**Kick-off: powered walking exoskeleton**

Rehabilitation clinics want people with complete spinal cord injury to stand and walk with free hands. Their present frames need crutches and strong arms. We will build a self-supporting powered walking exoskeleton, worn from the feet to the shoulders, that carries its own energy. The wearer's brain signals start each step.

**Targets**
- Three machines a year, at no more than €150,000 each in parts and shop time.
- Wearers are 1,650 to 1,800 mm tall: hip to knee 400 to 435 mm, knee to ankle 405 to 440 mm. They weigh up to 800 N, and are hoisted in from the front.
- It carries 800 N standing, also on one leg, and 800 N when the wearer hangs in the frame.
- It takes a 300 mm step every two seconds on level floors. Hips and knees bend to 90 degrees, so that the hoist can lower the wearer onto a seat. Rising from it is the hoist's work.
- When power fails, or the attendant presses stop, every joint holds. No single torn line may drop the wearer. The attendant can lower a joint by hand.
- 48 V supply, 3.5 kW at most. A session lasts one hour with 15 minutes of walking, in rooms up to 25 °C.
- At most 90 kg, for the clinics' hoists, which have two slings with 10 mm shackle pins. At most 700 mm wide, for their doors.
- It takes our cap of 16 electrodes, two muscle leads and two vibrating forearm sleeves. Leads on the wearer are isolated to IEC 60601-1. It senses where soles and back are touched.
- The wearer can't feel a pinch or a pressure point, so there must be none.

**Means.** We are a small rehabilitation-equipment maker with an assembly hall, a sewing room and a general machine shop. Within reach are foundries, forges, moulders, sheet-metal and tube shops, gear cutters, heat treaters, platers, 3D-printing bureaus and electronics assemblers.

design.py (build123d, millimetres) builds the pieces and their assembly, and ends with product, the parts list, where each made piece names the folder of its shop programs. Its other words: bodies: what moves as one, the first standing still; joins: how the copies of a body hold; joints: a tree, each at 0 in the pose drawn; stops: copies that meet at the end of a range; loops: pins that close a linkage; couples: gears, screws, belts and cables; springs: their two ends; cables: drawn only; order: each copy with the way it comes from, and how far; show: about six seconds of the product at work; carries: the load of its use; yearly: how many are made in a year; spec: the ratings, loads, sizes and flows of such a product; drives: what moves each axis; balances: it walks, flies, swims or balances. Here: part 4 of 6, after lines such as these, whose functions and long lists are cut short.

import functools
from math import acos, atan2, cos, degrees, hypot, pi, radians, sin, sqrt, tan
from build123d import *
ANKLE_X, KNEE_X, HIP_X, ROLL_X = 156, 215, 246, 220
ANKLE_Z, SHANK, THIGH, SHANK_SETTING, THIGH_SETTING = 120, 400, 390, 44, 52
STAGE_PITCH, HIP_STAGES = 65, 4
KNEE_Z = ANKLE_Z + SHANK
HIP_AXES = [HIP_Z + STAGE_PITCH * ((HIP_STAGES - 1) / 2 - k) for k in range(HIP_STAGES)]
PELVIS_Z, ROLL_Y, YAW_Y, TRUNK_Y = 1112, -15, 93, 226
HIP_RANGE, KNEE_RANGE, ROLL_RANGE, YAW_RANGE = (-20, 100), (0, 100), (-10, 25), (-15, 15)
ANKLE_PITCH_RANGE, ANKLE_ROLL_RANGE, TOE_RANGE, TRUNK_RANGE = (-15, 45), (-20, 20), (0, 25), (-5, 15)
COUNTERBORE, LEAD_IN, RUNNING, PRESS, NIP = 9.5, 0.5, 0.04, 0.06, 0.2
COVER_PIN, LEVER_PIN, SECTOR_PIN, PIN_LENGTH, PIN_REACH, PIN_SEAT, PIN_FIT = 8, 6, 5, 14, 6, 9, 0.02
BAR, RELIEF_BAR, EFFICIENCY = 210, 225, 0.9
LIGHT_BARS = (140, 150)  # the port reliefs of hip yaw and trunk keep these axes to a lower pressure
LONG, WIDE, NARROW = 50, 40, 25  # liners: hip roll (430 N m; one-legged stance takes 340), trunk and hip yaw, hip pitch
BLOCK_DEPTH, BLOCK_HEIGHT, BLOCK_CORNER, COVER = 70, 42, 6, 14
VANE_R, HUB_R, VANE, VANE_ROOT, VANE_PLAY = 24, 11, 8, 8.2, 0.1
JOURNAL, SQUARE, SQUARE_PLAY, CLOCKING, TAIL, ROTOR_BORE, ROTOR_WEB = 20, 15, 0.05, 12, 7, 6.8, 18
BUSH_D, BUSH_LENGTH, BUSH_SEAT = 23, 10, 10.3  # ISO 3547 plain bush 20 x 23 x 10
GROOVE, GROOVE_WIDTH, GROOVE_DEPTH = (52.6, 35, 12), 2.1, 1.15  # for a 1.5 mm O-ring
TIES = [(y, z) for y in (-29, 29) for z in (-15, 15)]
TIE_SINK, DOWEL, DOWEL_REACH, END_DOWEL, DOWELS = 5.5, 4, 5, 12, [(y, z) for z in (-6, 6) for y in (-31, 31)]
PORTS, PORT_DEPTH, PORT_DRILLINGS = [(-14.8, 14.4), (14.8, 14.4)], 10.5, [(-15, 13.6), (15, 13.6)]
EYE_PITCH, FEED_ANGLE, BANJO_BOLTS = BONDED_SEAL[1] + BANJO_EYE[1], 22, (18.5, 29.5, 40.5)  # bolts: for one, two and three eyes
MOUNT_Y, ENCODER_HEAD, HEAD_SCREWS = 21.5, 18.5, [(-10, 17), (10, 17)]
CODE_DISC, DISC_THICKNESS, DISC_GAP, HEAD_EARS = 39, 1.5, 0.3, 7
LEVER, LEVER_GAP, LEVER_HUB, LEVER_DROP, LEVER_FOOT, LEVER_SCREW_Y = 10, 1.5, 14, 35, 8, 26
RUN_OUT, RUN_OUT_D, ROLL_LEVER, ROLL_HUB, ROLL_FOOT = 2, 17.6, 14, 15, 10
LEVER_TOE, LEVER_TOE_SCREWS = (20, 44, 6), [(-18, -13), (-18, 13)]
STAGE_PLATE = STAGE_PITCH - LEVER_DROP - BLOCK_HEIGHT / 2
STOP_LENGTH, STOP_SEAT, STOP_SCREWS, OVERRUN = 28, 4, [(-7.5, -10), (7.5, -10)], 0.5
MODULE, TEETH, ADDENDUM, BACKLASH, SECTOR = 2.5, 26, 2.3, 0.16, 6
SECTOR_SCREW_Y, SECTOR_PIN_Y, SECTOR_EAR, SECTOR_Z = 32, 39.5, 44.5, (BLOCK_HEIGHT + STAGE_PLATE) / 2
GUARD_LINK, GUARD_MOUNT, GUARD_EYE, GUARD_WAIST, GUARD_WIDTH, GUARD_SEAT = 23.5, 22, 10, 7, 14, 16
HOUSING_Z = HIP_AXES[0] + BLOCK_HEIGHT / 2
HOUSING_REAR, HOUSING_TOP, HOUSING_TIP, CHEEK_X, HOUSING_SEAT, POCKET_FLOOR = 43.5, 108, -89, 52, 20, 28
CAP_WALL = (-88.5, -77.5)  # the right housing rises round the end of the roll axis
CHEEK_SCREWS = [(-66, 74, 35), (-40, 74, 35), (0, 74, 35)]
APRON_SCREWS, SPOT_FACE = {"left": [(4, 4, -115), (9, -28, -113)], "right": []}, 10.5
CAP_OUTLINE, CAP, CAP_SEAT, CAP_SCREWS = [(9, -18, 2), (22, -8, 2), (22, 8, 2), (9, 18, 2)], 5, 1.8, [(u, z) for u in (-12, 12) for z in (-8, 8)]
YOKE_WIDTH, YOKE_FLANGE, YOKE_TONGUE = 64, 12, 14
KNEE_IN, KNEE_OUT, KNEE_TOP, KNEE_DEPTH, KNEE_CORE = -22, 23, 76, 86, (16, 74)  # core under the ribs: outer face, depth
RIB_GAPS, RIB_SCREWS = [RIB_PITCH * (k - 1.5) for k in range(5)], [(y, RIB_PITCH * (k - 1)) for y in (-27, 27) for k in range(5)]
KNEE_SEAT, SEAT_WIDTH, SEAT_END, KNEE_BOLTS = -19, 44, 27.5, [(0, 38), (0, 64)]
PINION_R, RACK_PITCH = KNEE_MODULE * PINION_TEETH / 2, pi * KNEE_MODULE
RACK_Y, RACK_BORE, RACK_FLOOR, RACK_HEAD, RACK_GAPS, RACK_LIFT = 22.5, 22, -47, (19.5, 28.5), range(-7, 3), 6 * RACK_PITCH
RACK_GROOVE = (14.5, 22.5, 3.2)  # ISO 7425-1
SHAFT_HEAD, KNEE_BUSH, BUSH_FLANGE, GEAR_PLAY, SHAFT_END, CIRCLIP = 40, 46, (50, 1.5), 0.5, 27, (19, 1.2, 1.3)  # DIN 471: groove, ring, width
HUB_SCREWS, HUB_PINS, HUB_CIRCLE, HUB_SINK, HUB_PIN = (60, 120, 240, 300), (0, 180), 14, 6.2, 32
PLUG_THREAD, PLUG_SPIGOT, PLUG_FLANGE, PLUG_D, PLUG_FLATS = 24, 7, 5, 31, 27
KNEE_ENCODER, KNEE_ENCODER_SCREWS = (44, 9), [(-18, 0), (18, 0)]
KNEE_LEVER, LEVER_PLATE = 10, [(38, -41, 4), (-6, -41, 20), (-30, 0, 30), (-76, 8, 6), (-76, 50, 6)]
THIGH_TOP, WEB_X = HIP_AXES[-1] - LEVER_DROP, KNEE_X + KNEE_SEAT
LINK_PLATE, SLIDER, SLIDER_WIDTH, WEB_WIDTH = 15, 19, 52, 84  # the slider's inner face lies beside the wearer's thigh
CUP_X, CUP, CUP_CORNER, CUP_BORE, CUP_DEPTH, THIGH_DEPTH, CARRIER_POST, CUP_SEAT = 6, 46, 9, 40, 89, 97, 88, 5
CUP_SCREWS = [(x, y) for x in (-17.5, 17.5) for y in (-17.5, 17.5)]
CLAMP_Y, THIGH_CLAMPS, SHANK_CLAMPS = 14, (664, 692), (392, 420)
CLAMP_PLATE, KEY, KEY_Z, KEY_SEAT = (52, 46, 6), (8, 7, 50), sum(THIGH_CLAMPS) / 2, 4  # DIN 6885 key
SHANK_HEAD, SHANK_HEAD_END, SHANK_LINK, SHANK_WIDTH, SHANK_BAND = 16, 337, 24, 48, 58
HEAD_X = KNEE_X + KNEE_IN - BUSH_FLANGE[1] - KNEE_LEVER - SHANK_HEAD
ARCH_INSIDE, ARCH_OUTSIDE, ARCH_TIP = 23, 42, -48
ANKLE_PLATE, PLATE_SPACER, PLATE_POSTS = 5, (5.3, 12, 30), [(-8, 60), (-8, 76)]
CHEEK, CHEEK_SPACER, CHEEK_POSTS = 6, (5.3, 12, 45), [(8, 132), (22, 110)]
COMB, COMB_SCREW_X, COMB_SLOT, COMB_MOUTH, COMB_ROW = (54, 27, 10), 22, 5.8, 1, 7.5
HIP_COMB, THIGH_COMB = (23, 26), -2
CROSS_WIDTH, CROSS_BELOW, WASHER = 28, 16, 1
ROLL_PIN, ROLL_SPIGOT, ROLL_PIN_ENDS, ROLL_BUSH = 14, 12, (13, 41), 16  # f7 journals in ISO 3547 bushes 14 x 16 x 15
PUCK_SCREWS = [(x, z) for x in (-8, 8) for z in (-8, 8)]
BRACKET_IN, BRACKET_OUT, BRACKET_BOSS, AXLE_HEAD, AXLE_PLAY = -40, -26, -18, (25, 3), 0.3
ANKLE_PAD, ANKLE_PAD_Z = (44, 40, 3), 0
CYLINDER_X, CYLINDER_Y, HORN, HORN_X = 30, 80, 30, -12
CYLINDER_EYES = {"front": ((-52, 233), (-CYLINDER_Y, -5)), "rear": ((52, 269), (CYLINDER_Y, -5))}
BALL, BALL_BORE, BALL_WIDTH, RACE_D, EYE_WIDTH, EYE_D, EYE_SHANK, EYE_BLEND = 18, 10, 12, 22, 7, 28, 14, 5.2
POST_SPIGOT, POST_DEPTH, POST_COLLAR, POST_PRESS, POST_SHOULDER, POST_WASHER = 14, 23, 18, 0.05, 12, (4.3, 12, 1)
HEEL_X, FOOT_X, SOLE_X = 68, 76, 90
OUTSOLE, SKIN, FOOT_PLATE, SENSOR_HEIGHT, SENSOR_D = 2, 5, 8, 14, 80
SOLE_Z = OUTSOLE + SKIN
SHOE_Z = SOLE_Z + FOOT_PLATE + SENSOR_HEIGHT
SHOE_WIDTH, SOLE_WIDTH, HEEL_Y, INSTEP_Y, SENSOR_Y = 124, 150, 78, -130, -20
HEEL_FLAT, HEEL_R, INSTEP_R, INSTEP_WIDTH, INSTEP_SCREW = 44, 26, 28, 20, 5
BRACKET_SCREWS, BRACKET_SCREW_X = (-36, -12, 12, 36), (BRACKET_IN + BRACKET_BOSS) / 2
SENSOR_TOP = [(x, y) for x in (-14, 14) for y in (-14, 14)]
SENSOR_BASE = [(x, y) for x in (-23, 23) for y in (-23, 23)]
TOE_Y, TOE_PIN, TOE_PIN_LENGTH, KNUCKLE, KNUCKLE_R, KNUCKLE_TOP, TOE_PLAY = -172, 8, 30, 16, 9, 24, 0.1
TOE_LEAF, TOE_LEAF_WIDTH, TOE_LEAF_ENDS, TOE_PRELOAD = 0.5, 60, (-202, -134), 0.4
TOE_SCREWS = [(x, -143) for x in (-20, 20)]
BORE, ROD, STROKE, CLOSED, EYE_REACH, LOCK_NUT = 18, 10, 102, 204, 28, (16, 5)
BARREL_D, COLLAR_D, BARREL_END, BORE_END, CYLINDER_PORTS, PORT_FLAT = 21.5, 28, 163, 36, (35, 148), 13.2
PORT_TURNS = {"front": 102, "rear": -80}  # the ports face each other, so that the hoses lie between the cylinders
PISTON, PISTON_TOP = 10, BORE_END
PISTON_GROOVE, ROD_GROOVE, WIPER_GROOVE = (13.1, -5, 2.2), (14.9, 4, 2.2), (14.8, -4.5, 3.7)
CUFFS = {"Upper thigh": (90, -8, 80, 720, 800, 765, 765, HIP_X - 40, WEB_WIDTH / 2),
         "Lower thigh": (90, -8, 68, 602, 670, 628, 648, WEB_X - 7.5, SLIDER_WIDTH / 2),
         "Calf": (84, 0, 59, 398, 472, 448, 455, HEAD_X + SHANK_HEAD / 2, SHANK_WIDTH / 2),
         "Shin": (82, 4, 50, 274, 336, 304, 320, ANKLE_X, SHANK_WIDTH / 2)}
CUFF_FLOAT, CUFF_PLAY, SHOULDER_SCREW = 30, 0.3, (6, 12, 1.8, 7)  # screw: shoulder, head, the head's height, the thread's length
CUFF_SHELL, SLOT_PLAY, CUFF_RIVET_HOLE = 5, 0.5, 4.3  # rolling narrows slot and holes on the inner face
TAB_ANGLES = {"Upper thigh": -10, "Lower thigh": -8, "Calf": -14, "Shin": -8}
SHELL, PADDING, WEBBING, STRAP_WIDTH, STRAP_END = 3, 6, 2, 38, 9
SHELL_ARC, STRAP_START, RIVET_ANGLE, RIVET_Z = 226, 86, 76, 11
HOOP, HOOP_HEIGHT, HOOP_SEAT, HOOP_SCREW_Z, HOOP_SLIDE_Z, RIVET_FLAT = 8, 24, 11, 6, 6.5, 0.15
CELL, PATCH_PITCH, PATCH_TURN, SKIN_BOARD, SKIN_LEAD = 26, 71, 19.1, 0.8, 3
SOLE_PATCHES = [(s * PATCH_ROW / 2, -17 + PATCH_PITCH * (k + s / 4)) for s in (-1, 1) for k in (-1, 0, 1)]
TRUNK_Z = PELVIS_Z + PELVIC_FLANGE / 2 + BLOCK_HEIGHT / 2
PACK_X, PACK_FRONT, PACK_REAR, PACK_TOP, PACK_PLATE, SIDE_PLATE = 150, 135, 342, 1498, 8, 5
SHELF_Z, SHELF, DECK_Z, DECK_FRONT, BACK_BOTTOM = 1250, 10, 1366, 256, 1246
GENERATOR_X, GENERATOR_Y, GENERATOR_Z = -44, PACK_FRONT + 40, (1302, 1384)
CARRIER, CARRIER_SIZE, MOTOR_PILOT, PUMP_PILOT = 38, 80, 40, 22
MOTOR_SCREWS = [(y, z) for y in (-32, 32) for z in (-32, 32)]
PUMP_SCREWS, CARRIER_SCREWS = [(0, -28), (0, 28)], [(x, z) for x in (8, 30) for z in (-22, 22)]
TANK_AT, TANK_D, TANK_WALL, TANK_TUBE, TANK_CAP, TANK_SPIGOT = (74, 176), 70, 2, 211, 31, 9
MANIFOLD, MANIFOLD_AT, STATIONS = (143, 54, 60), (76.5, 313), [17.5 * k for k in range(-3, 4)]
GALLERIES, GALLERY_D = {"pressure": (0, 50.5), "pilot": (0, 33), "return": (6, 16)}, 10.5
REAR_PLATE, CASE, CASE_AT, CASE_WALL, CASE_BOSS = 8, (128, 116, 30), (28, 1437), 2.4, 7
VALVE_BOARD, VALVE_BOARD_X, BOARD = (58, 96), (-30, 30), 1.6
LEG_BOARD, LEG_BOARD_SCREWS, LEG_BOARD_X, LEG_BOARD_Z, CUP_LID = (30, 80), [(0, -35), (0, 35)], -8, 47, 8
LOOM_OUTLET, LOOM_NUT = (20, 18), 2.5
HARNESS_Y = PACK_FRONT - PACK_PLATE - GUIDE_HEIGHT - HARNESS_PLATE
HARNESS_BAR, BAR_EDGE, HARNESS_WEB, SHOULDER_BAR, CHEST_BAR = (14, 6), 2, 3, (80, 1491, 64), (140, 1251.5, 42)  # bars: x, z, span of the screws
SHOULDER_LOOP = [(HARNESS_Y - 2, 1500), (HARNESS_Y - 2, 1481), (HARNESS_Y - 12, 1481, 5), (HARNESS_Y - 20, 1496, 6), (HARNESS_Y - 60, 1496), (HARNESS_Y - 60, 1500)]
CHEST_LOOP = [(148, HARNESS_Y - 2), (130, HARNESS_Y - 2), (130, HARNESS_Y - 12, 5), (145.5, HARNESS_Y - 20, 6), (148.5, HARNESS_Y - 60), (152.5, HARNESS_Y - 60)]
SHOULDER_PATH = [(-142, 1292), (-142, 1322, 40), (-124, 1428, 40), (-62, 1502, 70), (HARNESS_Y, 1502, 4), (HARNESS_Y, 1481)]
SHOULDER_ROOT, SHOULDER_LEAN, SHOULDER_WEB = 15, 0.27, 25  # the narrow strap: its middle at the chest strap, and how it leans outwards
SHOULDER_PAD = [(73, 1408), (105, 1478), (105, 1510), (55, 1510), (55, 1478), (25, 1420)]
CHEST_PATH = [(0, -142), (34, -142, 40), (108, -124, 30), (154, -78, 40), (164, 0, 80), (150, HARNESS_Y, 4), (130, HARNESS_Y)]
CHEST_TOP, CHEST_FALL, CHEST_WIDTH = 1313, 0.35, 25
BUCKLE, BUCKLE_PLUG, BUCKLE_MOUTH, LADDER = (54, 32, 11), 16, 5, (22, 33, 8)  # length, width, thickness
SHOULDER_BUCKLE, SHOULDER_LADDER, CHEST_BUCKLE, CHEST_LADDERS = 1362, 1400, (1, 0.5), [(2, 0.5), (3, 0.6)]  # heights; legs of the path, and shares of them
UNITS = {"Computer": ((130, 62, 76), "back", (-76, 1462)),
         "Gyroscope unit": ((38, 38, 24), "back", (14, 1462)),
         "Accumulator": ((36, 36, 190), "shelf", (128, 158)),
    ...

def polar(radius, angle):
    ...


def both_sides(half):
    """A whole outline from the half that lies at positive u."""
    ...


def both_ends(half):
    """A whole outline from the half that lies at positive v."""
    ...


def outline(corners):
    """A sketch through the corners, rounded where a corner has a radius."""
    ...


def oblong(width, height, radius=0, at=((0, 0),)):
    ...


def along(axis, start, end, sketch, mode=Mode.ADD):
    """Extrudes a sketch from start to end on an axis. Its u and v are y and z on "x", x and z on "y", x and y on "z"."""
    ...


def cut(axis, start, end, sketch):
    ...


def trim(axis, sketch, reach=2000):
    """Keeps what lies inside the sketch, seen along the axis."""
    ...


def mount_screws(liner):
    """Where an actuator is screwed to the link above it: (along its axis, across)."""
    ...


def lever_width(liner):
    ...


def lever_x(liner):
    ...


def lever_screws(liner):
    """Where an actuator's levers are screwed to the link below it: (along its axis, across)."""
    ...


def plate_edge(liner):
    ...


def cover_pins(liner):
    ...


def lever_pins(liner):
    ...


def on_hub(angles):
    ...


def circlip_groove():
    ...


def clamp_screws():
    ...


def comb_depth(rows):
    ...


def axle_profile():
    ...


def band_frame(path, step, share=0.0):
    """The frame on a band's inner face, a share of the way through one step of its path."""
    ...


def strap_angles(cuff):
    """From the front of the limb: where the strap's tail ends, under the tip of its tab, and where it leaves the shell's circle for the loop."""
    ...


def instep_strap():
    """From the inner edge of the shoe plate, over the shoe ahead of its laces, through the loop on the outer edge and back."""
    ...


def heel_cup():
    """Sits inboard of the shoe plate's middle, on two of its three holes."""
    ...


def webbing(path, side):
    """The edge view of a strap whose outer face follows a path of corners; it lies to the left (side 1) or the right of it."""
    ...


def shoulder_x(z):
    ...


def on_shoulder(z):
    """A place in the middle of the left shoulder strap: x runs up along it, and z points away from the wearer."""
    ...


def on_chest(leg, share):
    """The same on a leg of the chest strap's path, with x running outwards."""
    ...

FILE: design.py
@functools.cache
def harness_straps():
    """The left half of the webbing, parted at its buckles: half the breast piece, the shoulder strap and the side strap."""
    side, bar_y = 180, HARNESS_Y - HARNESS_WEB - HARNESS_BAR[1] / 2
    chevron = [(0, CHEST_TOP), (side, CHEST_TOP - CHEST_FALL * side), (side, CHEST_TOP - CHEST_FALL * side - CHEST_WIDTH), (0, CHEST_TOP - CHEST_WIDTH)]
    narrow = [(shoulder_x(z) + s * SHOULDER_WEB / 2, z) for s, z in ((-1, 1418), (-1, SHOULDER_PATH[0][1]), (1, SHOULDER_PATH[0][1]), (1, 1411))]
    with BuildPart() as shoulder:
        along("x", 0, side, webbing(SHOULDER_PATH, -1))
        along("x", 0, side, outline(SHOULDER_LOOP))
        cut("x", 0, side, oblong(*HARNESS_BAR[::-1], BAR_EDGE, [(bar_y, SHOULDER_BAR[1])]))
        trim("y", outline(narrow + SHOULDER_PAD))
    with BuildPart() as harness:
        along("z", BACK_BOTTOM - 30, CHEST_TOP, webbing(CHEST_PATH, 1))
        along("z", BACK_BOTTOM - 30, CHEST_TOP, outline(CHEST_LOOP))
        cut("z", BACK_BOTTOM - 30, CHEST_TOP, oblong(*HARNESS_BAR, BAR_EDGE, [(CHEST_BAR[0], bar_y)]))
        trim("y", outline(chevron))
        add(shoulder.part)
        with Locations(on_shoulder(SHOULDER_BUCKLE), on_chest(*CHEST_BUCKLE)):
            Box(BUCKLE[0] - 2 * BUCKLE_MOUTH, *BUCKLE[1:], mode=Mode.SUBTRACT)
    return harness.solids().sort_by(Axis.X)


def make_breast_piece():
    half = harness_straps()[0]
    with BuildPart() as piece:
        add(half)
        mirror(about=Plane.YZ)
    return piece.part


def strap_mouth(start, end):
    cut("x", start, end, oblong(SHOULDER_WEB + 1.5, HARNESS_WEB))


def buckle_prongs():
    """The plug's guide and its two spring legs, whose heads stand in the socket's side windows."""
    root, edge = BUCKLE[0] / 2 - BUCKLE_PLUG, BUCKLE[1] / 2
    leg = [(root, edge - 3), (2, edge - 3), (2, edge - 0.5, 1), (-6, edge - 0.5, 4), (-11, edge - 5.5, 0.8), (root, edge - 5.5)]
    return outline(leg) + outline([(u, -v, *radius) for u, v, *radius in leg]) + oblong(20, 4, 0, [(root - 10, 0)])


def make_buckle_socket():
    """The webbing's turn round the bars of buckles and adjusters is left out"""
    (length, width, thick), end = BUCKLE, BUCKLE[0] / 2 - BUCKLE_PLUG
    with BuildPart() as socket:
        along("z", -thick / 2, thick / 2, outline(both_ends([(-length / 2, width / 2, 2), (end, width / 2, 1)])))
        trim("y", outline(both_ends([(-length / 2, 3.5, 1), (-14, thick / 2, 10), (end, thick / 2)])))
        cut("x", -14, end, oblong(width - 5.6, 5))
        cut("z", -thick, thick, oblong(15, 12, 4, both_ends([(-5.3, width / 2 - 1)])))
        cut("z", -thick, thick, oblong(3, SHOULDER_WEB, 1, [(BUCKLE_MOUTH + 3.5 - length / 2, 0)]))
        strap_mouth(-length / 2, BUCKLE_MOUTH - length / 2)
    return socket.part


def make_buckle_plug():
    length, width, _ = BUCKLE
    with BuildPart() as plug:
        along("z", -4, 4, oblong(BUCKLE_PLUG, width, 2, [((length - BUCKLE_PLUG) / 2, 0)]))
        along("z", -2.5, 2.5, buckle_prongs())
        cut("z", -4, 4, oblong(4, SHOULDER_WEB, 1, [(length / 2 - BUCKLE_MOUTH - 4.5, 0)]))
        strap_mouth(length / 2 - BUCKLE_MOUTH, length / 2)
    return plug.part


def make_ladder_adjuster():
    length, width, thick = LADDER
    with BuildPart() as ladder:
        along("z", -thick / 2, thick / 2, oblong(length, width, 3))
        cut("z", -thick / 2, thick / 2, oblong(6, SHOULDER_WEB + 1.5, 0, both_sides([(4.6, 0)])))
        strap_mouth(-length / 2, length / 2)
    return ladder.part


# ======== Where each copy goes, in the order of assembly

PLACES, BODIES, JOINS, JOINTS, LOOPS, COUPLES, DRIVES, STOPS, SPRINGS, FLOWS = {}, {"pelvis": []}, [], [], [], [], [], [], [], []
X, Y, Z = Vector(1, 0, 0), Vector(0, 1, 0), Vector(0, 0, 1)
HALF_TURN, OVER = Rot(0, 0, 180), Rot(180, 0, 0)


def facing(point, way):
    """A place whose z axis points that way."""
    return Plane(tuple(point), z_dir=tuple(way)).location


def heading(frame, way):
    return (frame * Pos(way)).position - frame.position


class Bench:
    """Builds one group of pieces. Places are those of the left side; a bench with side -1 mirrors them."""

    def __init__(self, side=1):
        self.side, self.steps, self.hand = side, [], "left" if side > 0 else "right"

    def point(self, point):
        x, y, z = point
        return [round(v, 4) for v in (self.side * x, y, z)]

    def mirrored(self, place, flip):
        """The place on this bench's side, for a piece that is symmetric along its own axis flip."""
        if self.side > 0:
            return place
        x_dir, z_dir = (Vector(-v.X, v.Y, v.Z) * (-1 if flip == name else 1) for name, v in (("x", heading(place, X)), ("z", heading(place, Z))))
        return Plane((-place.position.X, place.position.Y, place.position.Z), x_dir, z_dir).location

    def put(self, piece, places, body, way=None, travel=60, flip="y", join=None, **words):
        """One step: copies of a piece come in from one way. Gives the name of the last."""
        names = []
        for place in places if isinstance(places, list) else [places]:
            PLACES.setdefault(piece, []).append(self.mirrored(place, flip))
            names.append(f"{piece}-{len(PLACES[piece])}")
            if join:
                JOINS.append([names[-1], *join])
        BODIES.setdefault(body, []).extend(names)
        self.steps.append({"put": names, **({"from": self.point(way), "travel": travel} if way is not None else {}), **words})
        return names[-1]

    def together(self):
        """Makes one step of the last two: the parts of a bought unit."""
        self.steps[-2]["put"] += self.steps[-1]["put"]
        self.steps.pop()

    def screws(self, piece, frame, points, way, body, **words):
        """Screws, pins and fittings whose heads point that way, in a frame."""
        length = piece.rpartition("x")[2]
        travel = int(length) + 8 if length.isdigit() else 20
        return self.put(piece, [frame * facing(p, way) for p in points], body, heading(frame, way), **{"travel": travel, **words})

    def fit(self, group, way=None, travel=60):
        name = f"{group.steps[0]['put'][0]} group" if "put" in group.steps[0] else f"{group.hand} leg"
        self.steps += [{"group": name, "steps": group.steps},
                       {"put": [f"@{name}"], **({"from": self.point(way), "travel": travel} if way is not None else {})}]

    def hinge(self, name, on, moves, at, axis, limits, **words):
        JOINTS.append({"name": name, "type": "hinge", "on": on, "moves": moves, "at": self.point(at),
                       "axis": self.point(axis * self.side), **({"range": list(limits)} if limits else {}), **words})


def vane_torque(width, bar):
    return round(EFFICIENCY * bar / 10 * width * (VANE_R ** 2 - HUB_R ** 2) / 1000)


def fit_pins(bench, piece, frame, points, way, link, body):
    """Presses dowels into a link's face, so that they stand out that way."""
    feet = [Vector(point) - way * (PIN_LENGTH - PIN_REACH) for point in points]
    bench.screws(piece, frame, feet, way, body, travel=PIN_SEAT + 1, join=(link, "press"))


def fit_cover_pins(bench, frame, width, link, body):
    """The dowels of the link that sits on the actuator in this frame."""
    fit_pins(bench, "Cover dowel", frame, [(x, y, BLOCK_HEIGHT / 2) for x, y in cover_pins(width)], -Z, link, body)


def fit_cover(bench, piece, frame, body):
    inward = heading(frame, -X)
    plate = bench.put(piece, frame, body)
    bench.put("Bush", frame * facing((COVER - BUSH_SEAT, 0, 0), X), body, -inward, 20, join=(plate, "press"))
    bench.put("Hub seal", frame * facing((0, 0, 0), X), body, inward, 10)
    bench.put("Face seal", frame * Plane.YZ.offset(GROOVE_DEPTH / 2).location, body, inward, 10)


def fit_encoder(bench, frame, ring_at, clocking, fixed, moving):
    """Read head on the face x = 0 of the frame, and ring on the shaft's square."""
    out = heading(frame, X)
    bench.put("Encoder ring", frame * Location((ring_at, 0, 0), (clocking, 0, 0)), moving, out, 30)
    bench.put("Encoder head", frame, fixed, out, 30)
    bench.screws("Cap screw M3x25", frame, [(ENCODER_HEAD, y, z) for y, z in HEAD_SCREWS], X, fixed)


def fit_banjo(bench, frame, port, eyes, body):
    """Stacks eyes on a port that looks along x. Each is (piece, the way that its hose leaves)."""
    for level, (piece, way) in enumerate(eyes):
        bench.put(piece, frame * Plane(Vector(port) + X * level * EYE_PITCH, way, X).location, body, heading(frame, X), 30)
    bench.screws(("Banjo bolt", "Double banjo bolt", "Triple banjo bolt")[len(eyes) - 1], frame, [Vector(port) + X * len(eyes) * EYE_PITCH], X, body, travel=40)


def outwards(port):
    """Away from the lever's hub."""
    return Y if port else -Y


def feed_way(port):
    """A chain is fed from behind: the front port's hose passes under the rear port's banjo."""
    return Y if port else Vector(0, *polar(1, -FEED_ANGLE))


def jumper_way(port, slope):
    """Jumpers leave backwards, to the stage above (slope 1) and the one below (-1). The front port's lie flat on the column's side."""
    return Vector(0, *polar(1, FEED_ANGLE * (slope - port)))


def stage_eyes(k, port):
    """The one burst valve of a hip's line lies ahead of all its stages. When it shuts they stay linked, share the load, and spare the timing teeth."""
    eyes = {0: [("Banjo fitting", jumper_way(port, -1)), ("Chain burst valve", feed_way(port))], HIP_STAGES - 1: [("Banjo fitting", jumper_way(port, 1))]}
    return [("Banjo spacer", Y)] * (1 - port) + eyes.get(k, [("Banjo tee", jumper_way(port, 0))])


def fit_actuator(bench, frame, width, fixed, moving, sense, tail, link, stop):
    """Builds a vane actuator, and dowels and screws its levers to the link that it moves, over its stop.
    sense: the way of its longer travel about x; tail: what its inner end carries. Gives its working parts, and its rotor sector."""
    unit, core, cover, out, sector = Bench(bench.side), Bench(bench.side), Bench(bench.side), heading(frame, X), None
    face, end, turn = width / 2 + COVER, lever_x(width) + lever_width(width) / 2, HALF_TURN if sense < 0 else Location()
    size = {LONG: "Long", WIDE: "Wide", NARROW: "Narrow"}[width]
    fit_cover(unit, "End plate", frame * Pos(-width / 2, 0, 0) * HALF_TURN, fixed)
    barrel = Bench(bench.side)
    liner = barrel.put(f"{size} liner", frame, fixed)
    if width == LONG:
        for s in (-1, 1):
            feet = [(s * (width / 2 + DOWEL_REACH - END_DOWEL), y, z) for y, z in DOWELS]
            barrel.screws("End dowel", frame, feet, X * s, fixed, join=(liner, "press"))
    else:
        feet = [(-width / 2 - DOWEL_REACH, y, z) for y, z in DOWELS[:2]]
        barrel.screws("Long dowel" if width == WIDE else "Short dowel", frame, feet, X, fixed, travel=60, join=(liner, "press"))
    unit.fit(barrel, out)
    unit.put(f"{size} land seal", [frame, frame * OVER], fixed, out)
    tips = [frame * Rot(tip - sense * CLOCKING, 0, 0) for tip in (0, 180)]
    rotor = core.put(f"{size} rotor", tips[0], moving)
    for tip in tips:
        core.put(f"{size} vane seal", tip, moving, heading(tip, Y), 20, "z")
    unit.fit(core, out, width + 50)
    fit_cover(cover, "Port plate", frame * Pos(width / 2, 0, 0), fixed)
    unit.fit(cover, out, 40)
    unit.screws(f"Cap screw M5x{width + 20}", frame, [(face - TIE_SINK, y, z) for y, z in TIES], X, fixed)
    levers = ["Roll lever"] * 2 if width == LONG else ["Lever"] * 2 if sense else ["Yaw lever", "Yaw thrust lever"]
    for s, lever in zip((-1, 1), levers):
        unit.screws("Thrust ring", frame, [(s * face, 0, 0)], X * s, fixed, travel=30)
        unit.put(lever, frame * Pos(s * lever_x(width), 0, 0) * turn, moving, out * s, 30, "x" if sense else "y")
    if not sense:  # ties the lower lever to the rotor, so that the upper one shares the thrust and the cheeks keep their play
        unit.screws("Flange screw", frame, [(end, 0, 0)], X, moving)
    back = frame * Pos(-face, 0, 0) * HALF_TURN
    if tail == "sector":  # every stage is read, so that the play of the timing teeth doesn't count in the joint's angle
        unit.put("Stage encoder head", back, fixed, -out, 30)
        unit.screws("Cap screw M3x12", back, [(HEAD_EARS, y, z) for y, z in HEAD_SCREWS], X, fixed)
        unit.put("Code disc", back * Location((end - face, 0, 0), (sense * CLOCKING, 0, 0)), moving, -out, 20)
        sector = unit.put("Rotor sector", frame * Pos(-end - (TAIL + DISC_THICKNESS) / 2, 0, 0) * turn, moving, -out, 20, "x")
    else:
        fit_encoder(unit, back, end - face, sense * CLOCKING, fixed, moving)
    if tail != "cap":
        unit.screws("Flange screw", frame, [(-end - TAIL, 0, 0)], -X, moving)
    if tail != "sector":  # from a port, through the rotor's cross drilling, to the opposite chamber
        ends = [bench.point((frame * Pos(x, s * PORT_DRILLINGS[1][0], s * PORT_DRILLINGS[1][1])).position) for x, s in ((face - PORT_DEPTH + 1, 1), (0, -1))]
        FLOWS.append({"of": "oil", "bar": BAR, "in": ends[0], "out": ends[1], "bore": 2})
    seat = frame * Pos(0, 0, -LEVER_DROP) * turn
    bench.put(stop, seat, moving, heading(frame, Z), 20, "x")
    bench.screws("Cap screw M5x12", seat, [(x, y, STOP_SEAT) for x, y in STOP_SCREWS], Z, moving)
    fit_pins(bench, "Lever dowel", seat, lever_pins(width), Z, link, moving)
    bench.fit(unit, heading(frame, Z), 90)
    screw, foot = ("Cap screw M6x20", ROLL_FOOT) if width == LONG else ("Cap screw M5x16", LEVER_FOOT)
    bench.screws(screw, frame, [(x, y, foot - LEVER_DROP) for x, y in lever_screws(width)], Z, moving)
    return [liner, rotor], sector


def mount(bench, frame, width, screw, thickness, body):
    """Screws a link of that thickness down on an actuator. Gives the screws."""
    bench.screws(screw, frame, [(x, y, BLOCK_HEIGHT / 2 + thickness) for x, y in mount_screws(width)], Z, body)
    return bench.steps[-1]["put"]


def vane_drive(name, width, parts, speed, stages=1):
    """A chain's stages are all fed with oil and geared 1 : 1, so at the first stage's hinge their torques add. The whole joint gives
    one stage's torque at the stages' speeds together. The drive names only the first stage's liner and rotor"""
    rated, peak = (stages * vane_torque(width, bar) for bar in (LIGHT_BARS if width == WIDE else (BAR, RELIEF_BAR)))
    DRIVES.append({"joint": name, "by": parts, "rated": rated, "peak": peak, "speed": speed / stages})


def fit_joint(bench, name, frame, width, fixed, moving, sense, tail, link, stop, limits, speed):
    parts, _ = fit_actuator(bench, frame, width, fixed, moving, sense, tail, link, stop)
    bench.hinge(name, fixed, moving, frame.position, heading(frame, X) * (sense or 1), limits)
    vane_drive(name, width, parts, speed)

def hip_bodies(hand):
    return [f"{hand} hip housing", *[f"{hand} hip pitch vertebra {k}" for k in range(1, HIP_STAGES)], f"{hand} thigh"]


def fit_column(leg, link):
    """Stacks the stages of a hip on the thigh link, from the bottom up. Each takes an equal share of the joint's angle. Gives the housing."""
    bodies, edge, below = hip_bodies(leg.hand), -plate_edge(NARROW), None
    names = [f"{leg.hand} hip pitch {k + 1} of {HIP_STAGES}" for k in range(HIP_STAGES)]
    for k in reversed(range(HIP_STAGES)):
        frame, fixed, plate = Pos(HIP_X, 0, HIP_AXES[k]), bodies[k], Bench(leg.side)
        parts, sector = fit_actuator(leg, frame, NARROW, fixed, bodies[k + 1], -1, "sector" if k else "encoder", link, "Hip stop")
        for port, spot in enumerate(PORTS):
            fit_banjo(leg, frame, (NARROW / 2 + COVER, *spot), stage_eyes(k, port), fixed)
        piece, flip, screw, thickness = (("Hip stage plate", "y", "Sunk screw M5x20", STAGE_PLATE) if k else
                                         (f"{leg.hand.title()} hip housing", "x", "Cap screw M5x30", HOUSING_SEAT))
        link = plate.put(piece, frame * Pos(0, 0, BLOCK_HEIGHT / 2), fixed, flip=flip)
        fit_cover_pins(plate, frame, NARROW, link, fixed)
        leg.fit(plate, Z, 120)
        mount(leg, frame, NARROW, screw, thickness, fixed)
        if below:
            fit_pins(leg, "Sector dowel", frame, [(edge, s * SECTOR_PIN_Y, SECTOR_Z) for s in (-1, 1)], -X, link, fixed)
            fork = leg.put("Fixed sector", frame * Pos(edge - SECTOR / 2, 0, 0), fixed, -X, 30)
            leg.screws("Cap screw M4x14", frame, [(edge - SECTOR, SECTOR_SCREW_Y, SECTOR_Z)], -X, fixed)
            COUPLES.append({"follows": names[k + 1], "drive": names[k], "ratio": 1, "between": [below, fork]})
        leg.hinge(names[k], fixed, bodies[k + 1], frame.position, -X, [a / HIP_STAGES for a in HIP_RANGE])
        below = sector
    vane_drive(names[0], NARROW, parts, 140, HIP_STAGES)
    return link


def guard_pins(angle=0):
    """The three pins that bridge a stage which is flexed by that angle, from its axis."""
    top = Vector(0, -SECTOR_SCREW_Y, SECTOR_Z - GUARD_MOUNT / 2)
    low = Vector(0, -SECTOR_SCREW_Y, SECTOR_Z + GUARD_MOUNT / 2 - STAGE_PITCH).rotate(Axis.X, -angle)
    half = (low - top) / 2
    return top, top + half + X.cross(half).normalized() * sqrt(GUARD_LINK ** 2 - half.length ** 2), low


def guard_angles(angle):
    """How the upper link of that bridge stands to its mount, and the lower link to the upper."""
    top, elbow, low = guard_pins(angle)
    upper, lower = (degrees(atan2(leg.Y, -leg.Z)) for leg in (elbow - top, low - elbow))
    return upper, lower - upper


def fit_guard(leg):
    """Pins the guard chain together, and screws it on by the sectors' front screws."""
    chain, bodies, x = Bench(leg.side), hip_bodies(leg.hand), HIP_X - plate_edge(NARROW) - SECTOR - GUARD_SEAT / 2
    seats = [Pos(x, -SECTOR_SCREW_Y, HIP_AXES[0] + SECTOR_Z - k * STAGE_PITCH) for k in range(HIP_STAGES + 1)]
    swings = [sorted(round(guard_angles(limit / HIP_STAGES + past)[n] - guard_angles(0)[n]) for limit, past in zip(HIP_RANGE, (-OVERRUN, 2))) for n in (0, 1)]
    chain.put("Guard mount", seats[0], bodies[0])
    for k, z in enumerate(HIP_AXES):
        pins = [Vector(x, 0, z) + pin for pin in guard_pins()]
        links = [bodies[k], *[f"{leg.hand} guard link {2 * k + n}" for n in (1, 2)], bodies[k + 1]]
        for n, pin in enumerate(pins):
            place = Plane(pin, X, pin - pins[n + 1]).location if n < 2 else seats[k + 1]
            link = chain.put("Guard link" if n < 2 else "Guard mount", place, links[n + 1], heading(place, -Z), 15)
            chain.screws("Guard pin", Pos(pin), [X * GUARD_WIDTH / 2], -X, links[n + 1], join=(link, "press"))
            if n < 2:
                leg.hinge(links[n + 1], links[n], links[n + 1], pin, X, swings[n])
        LOOPS.append({"between": links[2:], "at": leg.point(pins[2]), "axis": [1, 0, 0]})
    leg.screws("Guard spacer", seats[-2], [X * (GUARD_SEAT / 2 + SECTOR)], -X, bodies[-2])
    leg.fit(chain, -X, 6)
    for seat, body in zip(seats, bodies):
        leg.screws("Button screw M4x30", seat, [-X * GUARD_SEAT / 2], -X, body)


def knee_port(port):
    """On the plug of the front (0) or rear rack, with x upwards."""
    return Plane((KNEE_X, (2 * port - 1) * RACK_Y, KNEE_Z + KNEE_TOP + PLUG_FLANGE), Z, -X).location


def fit_knee(leg, thigh, shank):
    """Builds the rack actuator, and screws its shaft to lever and side plate, and its block to the slider. Gives the slider."""
    unit, spindle, knee, name = Bench(leg.side), Bench(leg.side), Pos(KNEE_X, 0, KNEE_Z), f"{leg.hand} knee"
    face, stroke, racks = KNEE_IN - BUSH_FLANGE[1], PINION_R * radians(1), []
    block = unit.put("Knee block", knee, thigh)
    unit.screws("Bush", knee, [(KNEE_OUT - BUSH_SEAT, 0, 0)], X, thigh, join=(block, "press"))
    for port, (where, s) in enumerate((("front", -1), ("rear", 1))):
        piston, body, mouth = Bench(leg.side), f"{name} {where} rack", knee * Pos(0, s * RACK_Y, KNEE_TOP)
        place = knee * Location((0, s * RACK_Y, RACK_LIFT * (1 - port)), (0, 0, 180 * (1 - port)))
        racks.append((piston.put("Knee rack", place, body, flip="x"), body))
        piston.put("Rack seal", place * Pos(0, 0, RACK_GROOVE[1]), body, Z, 10)
        unit.fit(piston, Z, 130)
        unit.put("Plug seal", mouth * Pos(0, 0, -GROOVE_DEPTH / 2), thigh, Z, 10)
        unit.put("Knee plug", mouth, thigh, Z, 20)
        JOINTS.append({"name": body, "type": "slide", "on": thigh, "moves": body, "at": leg.point(place.position), "axis": [0, 0, s],
                       "range": [round(stroke * angle, 2) for angle in KNEE_RANGE]})
        ends = [leg.point((mouth * Pos(x, 0, z)).position) for x, z in ((0, 2 - PLUG_SPIGOT), (RACK_BORE / 4, -PLUG_SPIGOT - 1.4))]
        FLOWS.append({"of": "oil", "bar": BAR, "in": ends[0], "out": ends[1], "bore": 2})
    pinion = unit.put("Knee pinion", knee * Plane.YZ.location, shank, -X, 40)
    unit.put("Knee bush", knee, thigh, -X, 20, join=(block, "press"))
    shaft = spindle.put("Knee shaft", knee, shank)
    spindle.screws("Hub dowel", knee, [(face + PIN_SEAT - 1, y, z) for y, z in on_hub(HUB_PINS)], -X, shank, join=(shaft, "press"))
    spindle.screws("Magnet", knee, [(SHAFT_END, 0, 0)], X, shank, join=(shaft, "glue"))
    unit.fit(spindle, -X)
    unit.screws("Thrust washer", knee, [(KNEE_OUT + RUNNING, 0, 0)], X, shank)
    unit.screws("Circlip", knee, [(circlip_groove()[1] + CIRCLIP[2] - CIRCLIP[1], 0, 0)], X, shank, join=(shaft, "snap"))
    unit.put("Knee encoder", knee * Pos(KNEE_OUT, 0, 0), thigh, X, 20)
    unit.screws("Cap screw M3x12", knee, [(KNEE_OUT + KNEE_ENCODER[1] - 3, y, z) for y, z in KNEE_ENCODER_SCREWS], X, thigh)
    unit.screws("Cover screw", knee, [(KNEE_OUT, y, z) for y, z in RIB_SCREWS], X, thigh)
    for port in (0, 1):
        fit_banjo(unit, knee_port(port), (0, 0, 0), [("Chain burst valve", feed_way(port))], thigh)
    slider = unit.put("Thigh slider", knee, thigh, -X, 20)
    unit.screws("Cap screw M8x35", knee, [(KNEE_SEAT - SLIDER, y, z) for y, z in KNEE_BOLTS], -X, thigh)
    unit.put("Knee lever", knee * Pos(face - KNEE_LEVER / 2, 0, 0), shank, -X, 40, "x")
    leg.fit(unit, X, 40)
    leg.screws("Cap screw M6x30", Pos(HEAD_X, 0, KNEE_Z), [(HUB_SINK, y, z) for y, z in on_hub(HUB_SCREWS)], -X, shank)
    leg.hinge(name, thigh, shank, knee.position, X, KNEE_RANGE)
    COUPLES.extend({"follows": body, "drive": name, "ratio": round(stroke, 5), "between": [rack, pinion]} for rack, body in racks)
    rated, peak = (round(EFFICIENCY * bar / 10 * pi / 4 * RACK_BORE ** 2 * PINION_R / 1000) for bar in (BAR, RELIEF_BAR))
    DRIVES.append({"joint": name, "by": [block, racks[1][0]], "rated": rated, "peak": peak, "speed": 210})
    return slider


def cylinder_port(where, port):
    """The place of a burst valve on the left leg: z points out of the port, and x along its hose, which leaves upwards but for the rear cylinder's upper one."""
    top, low = (Vector(ANKLE_X + CYLINDER_X, y, ANKLE_Z + z) for y, z in CYLINDER_EYES[where])
    barrel = Plane(top, X, top - low).location * Rot(0, 0, PORT_TURNS[where])
    return barrel * Plane((PORT_FLAT, 0, -CYLINDER_PORTS[port]), -Z if (where, port) == ("rear", 0) else Z, X).location


def fit_cylinder(leg, where, top, low, shank, foot):
    """Builds an ankle cylinder and hangs it between its two eyes. Gives its working parts."""
    unit, name, length, up = Bench(leg.side), f"{leg.hand} {where} cylinder", (top - low).length, (top - low).normalized()
    frame, barrel_body, rod_body = Plane(top, X, up).location, f"{name} barrel", f"{name} rod"
    piston, mouth = frame * Pos(0, 0, CLOSED - length - PISTON_TOP), frame * Pos(0, 0, -BARREL_END)
    barrel = unit.put("Cylinder barrel", frame * Rot(0, 0, PORT_TURNS[where]), barrel_body)
    plunger, gland = Bench(leg.side), Bench(leg.side)
    plunger.put("Piston rod", piston, rod_body)
    gland.put("Cylinder gland", mouth, barrel_body)
    gland.put("Rod seal", mouth * Pos(0, 0, ROD_GROOVE[1]), barrel_body, up, 14)
    gland.put("Rod wiper", mouth * Pos(0, 0, WIPER_GROOVE[1]), barrel_body, -up, 10)
    gland.put("Gland seal", mouth * Pos(0, 0, GROOVE_DEPTH / 2), barrel_body, up, 20)
    plunger.fit(gland, up, 130)
    head = plunger.put("Piston", piston, rod_body, up, 20)
    plunger.put("Piston seal", piston * Pos(0, 0, PISTON_GROOVE[1]), rod_body, up, 10)
    unit.fit(plunger, -up, 130)
    unit.put("Burst valve", [cylinder_port(where, port) for port in (0, 1)], barrel_body, heading(cylinder_port(where, 0), Z), 20)
    unit.put("Rod nut", frame * Pos(0, 0, EYE_REACH - length), rod_body, -up, 20)
    for eye, place, body, ball_body, way in ((top, frame, barrel_body, shank, up), (low, frame * Pos(0, 0, -length) * OVER, rod_body, foot, -up)):
        end = Bench(leg.side)
        end.put("Rod end race", place, body, X, 20, join=(end.put("Rod end", place, body), "press"))
        end.put("Rod end ball", Pos(eye), ball_body)
        end.together()
        unit.fit(end, way, 20)
    leg.fit(unit, X)
    for eye, body in ((top, shank), (low, foot)):
        leg.screws("Post washer", Pos(eye), [X * BALL_WIDTH / 2], X, body)
        leg.screws("Button screw M4x8", Pos(eye), [X * (BALL_WIDTH / 2 + POST_WASHER[2])], X, body)
    JOINTS.append({"name": f"{name} eye", "type": "ball", "on": shank, "moves": barrel_body, "at": leg.point(top), "axis": leg.point(up), "range": [-10, 10]})
    JOINTS.append({"name": name, "type": "slide", "on": barrel_body, "moves": rod_body, "at": leg.point(mouth.position), "axis": leg.point(-up),
                   "range": [round(CLOSED - length, 1), round(CLOSED + STROKE - length, 1)]})
    LOOPS.append({"between": [rod_body, foot], "type": "ball", "at": leg.point(low), "axis": [1, 0, 0]})
    ends = [leg.point((frame * Pos(x, 0, -CYLINDER_PORTS[1])).position) for x in (BORE / 2, -(BORE + ROD) / 4)]
    FLOWS.append({"of": "oil", "bar": BAR, "in": ends[0], "out": ends[1], "bore": 2})
    return [barrel, head]


def fit_skin(bench, frames, plate, body):
    out = heading(frames[0], Z)
    for frame in frames:
        board = bench.put("Skin board", frame, body, out, 10, join=(plate, "glue"))
        bench.put("Skin cover", frame * Pos(0, 0, SKIN_BOARD), body, out, 10, join=(board, "glue"))


def band_place(centre, radius, start):
    """The place of a band that starts at that angle on a circle."""
    return centre * Rot(0, 0, start + 90) * Pos(0, -radius, 0)


def fit_cuff(leg, cuff, link):
    x, y, radius, bottom, top, strap_z, hoop_z, seat_x, seat_y = CUFFS[cuff]
    unit, middle, belt = Bench(), Pos(leg.side * x, y, (bottom + top) / 2), Pos(leg.side * x, y, strap_z)
    turn, body = Rot(0, 0 if leg.side > 0 else 180, 0), f"{leg.hand} {cuff.lower()} cuff"
    unit.put(f"{cuff} hoop", Pos(leg.side * x, y, hoop_z) * turn, link)
    shell = unit.put(f"{cuff} shell", band_place(middle, radius - CUFF_SHELL, 90 - SHELL_ARC / 2), body, -Y, 100)
    for s, travel in ((1, 0), (-1, CUFF_FLOAT)):
        screw = unit.screws("Shoulder screw", Pos(leg.side * x, y, hoop_z), [(0, radius + CUFF_PLAY, s * HOOP_SLIDE_Z)], -Y, link)
        STOPS.append({"joint": body, "at": travel, "between": [shell, screw]})
    unit.put("Strap loop", band_place(belt * turn, radius, 270 + RIVET_ANGLE), body, X * leg.side, 10)
    strap = unit.put(f"{cuff} strap", band_place(belt * turn, radius, 270 - STRAP_START), body, in_place="threaded")
    unit.put(f"{cuff} hook tape", band_place(belt * turn, radius + WEBBING, 270 + strap_angles(cuff)[0]), body, Z, 50, join=(strap, "sew"))
    for angle in (-RIVET_ANGLE, RIVET_ANGLE):
        unit.screws("Cuff rivet", belt * Rot(0, 0, angle), [(0, RIVET_FLAT - radius - WEBBING, z) for z in (-RIVET_Z, RIVET_Z)], -Y, body)
    unit.put(f"{cuff} pad", band_place(middle, radius - CUFF_SHELL - PADDING, 90 - SHELL_ARC / 2), body, Z, 100, join=(shell, "glue"))
    unit.put(f"{cuff} tab", belt * turn * Rot(0, 0, TAB_ANGLES[cuff]), body, -Y, 40, join=(strap, "sew"))
    leg.fit(unit, -X, 120)
    leg.screws("Cap screw M5x20", Location(), [(seat_x, seat_y + HOOP_SEAT, hoop_z + s * HOOP_SCREW_Z) for s in (-1, 1)], Y, link)
    JOINTS.append({"name": body, "type": "slide", "on": link, "moves": body, "at": leg.point((x, y + radius, hoop_z)), "axis": [0, 0, 1],
                   "range": [0, CUFF_FLOAT], "holds_by": "load"})


def fit_comb(leg, frame, body, rows=3):
    leg.put("Hose comb" if rows == 3 else "Shank comb", frame, body, heading(frame, Y), 20, "x")
    leg.screws("Cap screw M4x35" if rows == 3 else "Cap screw M4x25", frame, [(s * COMB_SCREW_X, comb_depth(rows), 0) for s in (-1, 1)], Y, body)


def shank_comb_frame():
    return Pos(HEAD_X + SHANK_HEAD + CLAMP_PLATE[2], 0, sum(SHANK_CLAMPS) / 2) * Rot(0, 0, -90)


def fit_foot(leg, foot, toe):
    ankle, shoe, floor, sole_top = Pos(ANKLE_X, 0, ANKLE_Z), Pos(FOOT_X, 0, 0), Pos(SOLE_X, 0, 0), SOLE_Z + FOOT_PLATE
    bracket = leg.put("Foot bracket", ankle, foot)
    leg.put("Ankle axle", ankle, foot, -X, 70, join=(bracket, "press"))
    leg.put("Ankle pad", ankle * Plane.YZ.offset(BRACKET_IN - ANKLE_PAD[2]).location * Pos(0, ANKLE_PAD_Z), foot, -X, 10, "x", join=(bracket, "glue"))
    leg.screws("Lever post", ankle, [(HORN_X, *low) for _, low in CYLINDER_EYES.values()], X, foot, travel=30, join=(bracket, "press"))
    leg.put("Shoe plate", shoe * Pos(0, 0, SHOE_Z), foot, -Z, 20, "x")
    leg.screws("Cap screw M6x20", Location(), [(ANKLE_X + BRACKET_SCREW_X, y, SHOE_Z) for y in BRACKET_SCREWS], -Z, foot)
    leg.put("Force sensor", shoe * Pos(0, SENSOR_Y, sole_top), foot, -Z, 20)
    leg.screws("Sunk screw M6x16", shoe, [(x, SENSOR_Y + y, SHOE_Z + FOOT_PLATE) for x, y in SENSOR_TOP], Z, foot)
    edge = SHOE_Z + FOOT_PLATE / 2
    path = heel_cup()[0]
    end = band_frame(path, 1, 0.5).inverse() * band_frame(path, 0 if leg.side > 0 else len(path))
    leg.put("Heel cup", Pos(HEEL_X, HEEL_Y, edge + 20) * HALF_TURN * end, foot, Y, 40, "x")
    leg.screws("Button screw M4x10", shoe, [(s * (FOOT_X - HEEL_X), HEEL_Y + SHELL, edge) for s in (-1, 1)], Y, foot)
    leg.put("Instep loop", shoe * Plane((SHOE_WIDTH / 2, INSTEP_Y, edge), -Z, Y).location, foot, X, 10, "z")
    start = shoe * Plane((-SHOE_WIDTH / 2, INSTEP_Y, edge - STRAP_END), Z, Y).location
    strap = leg.put("Instep strap", start, foot, flip="z", in_place="threaded")
    leg.put("Instep hook tape", start * band_frame(instep_strap()[0], 2) * Pos(0, -WEBBING), foot, -Y, 45, "z", join=(strap, "sew"))
    for s in (-1, 1):
        leg.screws("Button screw M4x10", shoe, [(s * (SHOE_WIDTH / 2 + WEBBING - RIVET_FLAT), INSTEP_Y + y, edge) for y in (-INSTEP_SCREW, INSTEP_SCREW)], X * s, foot)
    unit = Bench(leg.side)
    sole = unit.put("Sole plate", floor * Pos(0, 0, SOLE_Z), foot, flip="x")
    tip = unit.put("Toe plate", floor * Pos(0, 0, SOLE_Z), toe, -Y, 40, "x")
    for s in (-1, 1):
        unit.screws("Toe pin", floor, [(s * (SOLE_WIDTH / 2 - TOE_PIN_LENGTH), TOE_Y, sole_top)], X * s, foot, travel=35, join=(sole, "press"))
    leaf = unit.put("Toe spring", floor * Pos(0, 0, sole_top), foot, Z, 30, "x")
    unit.screws("Button screw M4x8", floor, [(x, y, sole_top + TOE_LEAF) for x, y in TOE_SCREWS], Z, foot)
    tread = unit.put("Toe tread", floor * Pos(0, 0, OUTSOLE), toe, -Z, 10, "x", join=(tip, "glue"))
    unit.put("Toe outsole", floor, toe, -Z, 10, "x", join=(tread, "glue"))
    leg.fit(unit, -Z, 40)
    leg.screws("Sunk screw M6x16", shoe, [(x, SENSOR_Y + y, SOLE_Z) for x, y in SENSOR_BASE], -Z, foot)
    skin, under = Bench(), Pos(leg.side * SOLE_X, 0, 0)
    fit_skin(skin, [under * Pos(x, y, SOLE_Z) * OVER * Rot(0, 0, 90) for x, y in SOLE_PATCHES], sole, foot)
    rim = skin.put("Sole tread", under * Pos(0, 0, OUTSOLE), foot, -Z, 10, join=(sole, "glue"))
    skin.put("Outsole", under, foot, -Z, 10, join=(rim, "glue"))
    leg.steps += skin.steps
    leg.hinge(toe, foot, toe, (SOLE_X, TOE_Y, sole_top), -X, TOE_RANGE)
    STOPS.extend({"joint": toe, "at": angle, "between": [tip, sole]} for angle in TOE_RANGE)
    SPRINGS.append({"copy": leaf, **{end: [body, leg.point((SOLE_X, y, sole_top))] for end, body, y in zip(("to", "from"), (toe, foot), TOE_LEAF_ENDS)}})


def fit_shank(leg, shank, cross, foot):
    ankle, unit, block = Pos(ANKLE_X, 0, ANKLE_Z), Bench(leg.side), Bench(leg.side)
    link, centre = unit.put(f"{leg.hand.title()} shank link", ankle, shank, flip="x"), block.put("Ankle cross", ankle, cross)
    for s in (-1, 1):
        block.screws("Bush", ankle, [(s * (CROSS_WIDTH / 2 - BUSH_LENGTH), 0, 0)], X * s, cross, join=(centre, "press"))
        unit.screws("Roll bush", ankle, [(0, s * ARCH_INSIDE, 0)], Y * s, shank, travel=30, join=(link, "press"))
    unit.fit(block, -Z)
    for s in (-1, 1):
        pin = unit.screws("Roll pin", ankle, [(0, 0, 0)], Y * s, cross, travel=40, join=(centre, "press"))
    unit.screws("Magnet", ankle, [(0, ROLL_PIN_ENDS[1], 0)], Y, cross, join=(pin, "glue"))
    unit.screws("Rod post", ankle, [(SHANK_LINK / 2, *top) for top, _ in CYLINDER_EYES.values()], X, shank, travel=30, join=(link, "press"))
    unit.put("Roll encoder", ankle * Pos(0, ARCH_OUTSIDE, 0), shank, Y, 10, "x")
    unit.screws("Cap screw M3x12", ankle, [(x, ARCH_OUTSIDE + 7, z) for x, z in PUCK_SCREWS], Y, shank)
    leg.screws("Thrust washer", ankle, [(-CROSS_WIDTH / 2 - WASHER, 0, 0)], X, foot, travel=50)
    leg.fit(unit, X)
    leg.screws("Thrust washer", ankle, [(CROSS_WIDTH / 2 + RUNNING, 0, 0)], X, foot)
    fit_encoder(leg, ankle * Pos(CROSS_WIDTH / 2, 0, 0), WASHER + AXLE_PLAY, 0, cross, foot)
    leg.screws("Flange screw", ankle, [(axle_profile()[0][1], 0, 0)], X, foot)
    roll, pitch = f"{leg.hand} ankle roll", f"{leg.hand} ankle pitch"
    leg.hinge(roll, shank, cross, ankle.position, -Y, ANKLE_ROLL_RANGE)
    leg.hinge(pitch, cross, foot, ankle.position, X, ANKLE_PITCH_RANGE)
    # Working against each other the cylinders pitch the foot; working together they roll it. Their stroke covers the whole roll at either end of the pitch.
    # Ratings are for both pulling on one axis; each drive names one of them
    pull = 2 * EFFICIENCY * pi / 4 * (BORE ** 2 - ROD ** 2) / 10000
    for (where, (top, low)), joint, other, arm, speed in zip(CYLINDER_EYES.items(), (roll, pitch), (pitch, roll), (CYLINDER_X, 0.98 * CYLINDER_Y), (90, 110)):
        top, low = (ankle.position + Vector(CYLINDER_X, *eye) for eye in (top, low))
        parts = fit_cylinder(leg, where, top, low, shank, foot)
        DRIVES.append({"joint": joint, "by": parts, "with": other, "rated": round(pull * BAR * arm), "peak": round(pull * RELIEF_BAR * arm), "speed": speed})
    for piece, thickness, (*_, reach), posts in (("plate", ANKLE_PLATE, PLATE_SPACER, PLATE_POSTS), ("cheek", CHEEK, CHEEK_SPACER, CHEEK_POSTS)):
        leg.screws(f"{piece.title()} spacer", ankle, [(SHANK_LINK / 2, y, z) for y, z in posts], X, shank)
        leg.put(f"Ankle {piece}", ankle * Pos((SHANK_LINK + thickness) / 2 + reach, 0, 0), shank, X, 20, "x")
        leg.screws(f"Cap screw M5x{reach + 15}", ankle, [(SHANK_LINK / 2 + reach + thickness, y, z) for y, z in posts], X, shank)


def length_setting(leg, name, upper, lower, at, out, slotted, tapped_body, screw, travel):
    frame = Plane(at, Y, out).location
    plate = leg.put("Clamp plate", frame, tapped_body, out, 20)
    leg.screws(screw, frame, [(u, v, CLAMP_PLATE[2]) for u, v in clamp_screws()], Z, tapped_body)
    JOINTS.append({"name": name, "type": "slide", "on": upper, "moves": lower, "at": leg.point(at), "axis": [0, 0, -1],
                   "range": [0, travel], "holds_by": [plate, slotted]})


def yaw_frame():
    return Plane((ROLL_X, YAW_Y, PELVIS_Z), -Z, Y).location


def roll_frame():
    return Plane((ROLL_X, ROLL_Y, PELVIS_Z), Y, Z).location


def trunk_frame():
    return Pos(0, TRUNK_Y, TRUNK_Z) * OVER


def build_thigh(side, body):
    link, carrier, cup = Bench(side), Bench(side), Pos(HIP_X + CUP_X, 0, THIGH_TOP - THIGH_DEPTH)
    board = cup * Plane.YZ.offset(LEG_BOARD_X).location * Pos(0, LEG_BOARD_Z)
    carrier.put("Board carrier", cup, body)
    carrier.put("Loom connector", cup * Pos(0, 0, -CUP_LID) * Rot(0, 180, 0), body, -Z, 20, "x")
    carrier.put("Connector nut", cup, body, path=[[0, 0, LOOM_NUT + 0.3], carrier.point((30, 0, 0))])
    carrier.put("Leg board", board, body, X, 30, "x")
    carrier.screws("Tapping screw", board, [(x, y, BOARD) for x, y in LEG_BOARD_SCREWS], Z, body)
    name = link.put(f"{link.hand.title()} thigh link", Pos(HIP_X, 0, THIGH_TOP), body, flip="x")
    link.put("Key", Pos(WEB_X + KEY_SEAT - KEY[1], 0, KEY_Z), body, -X, 20)
    link.put("Thigh cup", cup, body, -Z, 40)
    link.screws("Cap screw M3x16", cup, [(x, y, THIGH_DEPTH - CUP_SEAT) for x, y in CUP_SCREWS], Z, body)
    link.fit(carrier, -Z, 100)
    link.screws("Cap screw M3x16", cup, [(x, y, -CUP_LID) for x, y in CUP_SCREWS], -Z, body)
    return link, name


def build_leg(side):
    leg = Bench(side)
    yoke, hip, thigh, lower_thigh, upper_shank, shank, cross, foot, toe = (f"{leg.hand} {body}" for body in (
        "hip yoke", "hip housing", "thigh", "thigh slider", "shank head", "shank", "ankle cross", "foot", "toe"))
    fit_foot(leg, foot, toe)
    fit_shank(leg, shank, cross, foot)
    fit_cuff(leg, "Shin", shank)
    head = leg.put("Shank head", Pos(HEAD_X, 0, KNEE_Z), upper_shank, Z, 110)
    length_setting(leg, f"{shank} length", upper_shank, shank, (HEAD_X + SHANK_HEAD, 0, sum(SHANK_CLAMPS) / 2), X, head, shank, "Sunk screw M6x35", SHANK_SETTING)
    fit_comb(leg, shank_comb_frame(), shank, 2)
    slider = fit_knee(leg, lower_thigh, upper_shank)
    femur, link = build_thigh(side, thigh)
    leg.fit(femur, X)
    length_setting(leg, f"{thigh} length", thigh, lower_thigh, (WEB_X - SLIDER, 0, KEY_Z), -X, slider, thigh, "Sunk screw M6x40", THIGH_SETTING)
    fit_comb(leg, Pos(HIP_X + THIGH_COMB, WEB_WIDTH / 2, THIGH_TOP - LINK_PLATE / 2), thigh)
    housing, seat = fit_column(leg, link), Pos(HIP_X, 0, HOUSING_Z)
    fit_guard(leg)
    for cuff, body in (("Calf", upper_shank), ("Lower thigh", lower_thigh), ("Upper thigh", thigh)):
        fit_cuff(leg, cuff, body)
    fit_comb(leg, seat * Pos(HIP_COMB[0], HOUSING_REAR, HIP_COMB[1]), hip)
    leg.screws("Cover screw", seat, [(face, y, z) for y, z, face in CHEEK_SCREWS], X, hip)
    fit_joint(leg, f"{leg.hand} hip roll", roll_frame(), LONG, yoke, hip, -1, "cap", housing, "Roll stop", ROLL_RANGE, 60)
    for port, spot in enumerate(PORTS):
        fit_banjo(leg, roll_frame(), (LONG / 2 + COVER, *spot), [("Roll burst valve", outwards(port))], yoke)
    tongue = Bench(side)
    link = tongue.put("Hip yoke", Pos(ROLL_X, YAW_Y, PELVIS_Z), yoke, flip="x")
    fit_cover_pins(tongue, roll_frame(), LONG, link, yoke)
    fit_joint(tongue, f"{leg.hand} hip yaw", yaw_frame(), WIDE, "pelvis", yoke, 0, "encoder", link, "Yaw stop", YAW_RANGE, 60)
    tongue.screws("Sunk screw M6x20", yaw_frame(), [(lever_x(WIDE) + x, y, -LEVER_DROP - YOKE_FLANGE) for x, y in LEVER_TOE_SCREWS], -Z, yoke)
    for spot in PORTS:
        fit_banjo(tongue, yaw_frame(), (WIDE / 2 + COVER, *spot), [("Yaw burst valve", Z)], "pelvis")
    leg.fit(tongue, Z, 100)
    screw, tail = mount(leg, roll_frame(), LONG, "Cap screw M5x25", YOKE_TONGUE, yoke), (-lever_x(LONG) - ROLL_LEVER / 2 - TAIL, 0, 0)
    if side > 0:
        for k, (x, y) in enumerate(mount_screws(LONG)[:3]):
            leg.screws("Screw cap", roll_frame(), [(x, y, BLOCK_HEIGHT / 2 + YOKE_TONGUE)], Z, yoke, join=(screw[k], "press"))
        leg.screws("Cover screw", seat, [(x, face, z) for x, z, face in APRON_SCREWS["left"]], -Y, hip)
        leg.put("Roll boss", roll_frame() * Plane(tail, Y, -X).location, hip, -Y, 30)
    else:
        cap = Plane((ROLL_X, CAP_WALL[0], PELVIS_Z), -Y, Z).location
        leg.screws("Flange screw", roll_frame(), [tail], -X, hip, travel=30)
        leg.put("Roll cap", cap, hip, -Y, 20)
        leg.screws("Cap screw M3x12", cap, [(CAP_SEAT, u, z) for u, z in CAP_SCREWS], X, hip)
    return leg


def unit_place(name):
    _, plate, (u, v) = UNITS[name]
    outer = PACK_X + SIDE_PLATE
    return {"shelf": Plane((u, v, SHELF_Z + SHELF), X, Z),
            "back": Plane((u, PACK_FRONT, v), X, Y), "rear": Plane((u, PACK_REAR + REAR_PLATE, v), X, Y),
            "left": Plane((outer, u, v), Y, X), "right": Plane((-outer, u, v), Y, -X)}[plate].location

def fit_units(bench, plate, screw, thickness):
    for name in [name for name, unit in UNITS.items() if unit[1] == plate]:
        frame, (width, _, height) = unit_place(name), UNITS[name][0]
        bench.put(name, frame, "trunk", heading(frame, Z), 130)
        if name == "Stop station":
            bench.put("Stop button", frame * Pos(0, 0, height), "trunk")
            bench.together()
        bench.screws(screw, frame, [(s * round(width / 3), 0, -thickness) for s in (-1, 1)], -Z, "trunk")


def build_webbing():
    """The bought harness is one unit of webbing, four buckles and six adjusters. A bar is pushed through the loop at each of its ends."""
    buckles, ladders = [on_shoulder(SHOULDER_BUCKLE), on_chest(*CHEST_BUCKLE)], [on_shoulder(SHOULDER_LADDER), *[on_chest(*at) for at in CHEST_LADDERS]]
    unit = Bench()
    unit.put("Breast piece", Location(), "harness")
    for half in (Bench(1), Bench(-1)):
        for strap in ("shoulder strap", "side strap"):
            half.put(f"{half.hand.title()} {strap}", Location(), "harness", flip="x")
        for piece, places in (("Buckle socket", buckles), ("Buckle plug", buckles), ("Ladder adjuster", ladders)):
            half.put(piece, places, "harness")
        unit.steps[-1]["put"] += [name for step in half.steps for name in step["put"]]
    for piece, (x, z, _), way in (("Shoulder bar", SHOULDER_BAR, X), ("Chest bar", CHEST_BAR, Z)):
        for s in (-1, 1):
            unit.put(piece, Plane((s * x, HARNESS_Y - HARNESS_WEB, z), way, -Y).location, "harness", way * s, 80)
    return unit


def build_generator(level, name):
    unit, frame = Bench(), Pos(GENERATOR_X, GENERATOR_Y, level)
    unit.put("Pump carrier", frame, "trunk")
    unit.put("Pump", frame * Pos(CARRIER, 0, 0), "trunk", X)
    unit.put("Pump shaft", frame * Pos(CARRIER, 0, 0), name)
    unit.together()
    unit.screws("Cap screw M5x16", frame, [(CARRIER + 8, y, z) for y, z in PUMP_SCREWS], X, "trunk")
    unit.put("Coupling", frame, name, -X)
    motor, shaft = unit.put("Motor", frame, "trunk", -X), unit.put("Motor shaft", frame, name)
    unit.together()
    unit.screws("Cap screw M5x16", frame, [(-8, y, z) for y, z in MOTOR_SCREWS], -X, "trunk")
    unit.hinge(name, "trunk", name, frame.position, X, None)
    DRIVES.append({"joint": name, "by": [motor, shaft], "rated": 2.4, "peak": 4.8, "speed": 36000})
    return unit


def manifold_frame(side):
    return Location((side * MANIFOLD_AT[0], MANIFOLD_AT[1], SHELF_Z + SHELF), (0, 0, 90 - 90 * side))


def adapter_frame(side, gallery):
    """On a manifold's outer end: the supply comes from the front, and the return leaves to the rear."""
    return Plane((manifold_frame(side) * Pos(MANIFOLD[0] / 2, *GALLERIES[gallery])).position, Y if gallery == "return" else -Y, X * side).location


def lid_frame(spot):
    return Pos(*TANK_AT, SHELF_Z + SHELF + TANK_CAP + TANK_TUBE + 6) * Pos(spot) * HALF_TURN
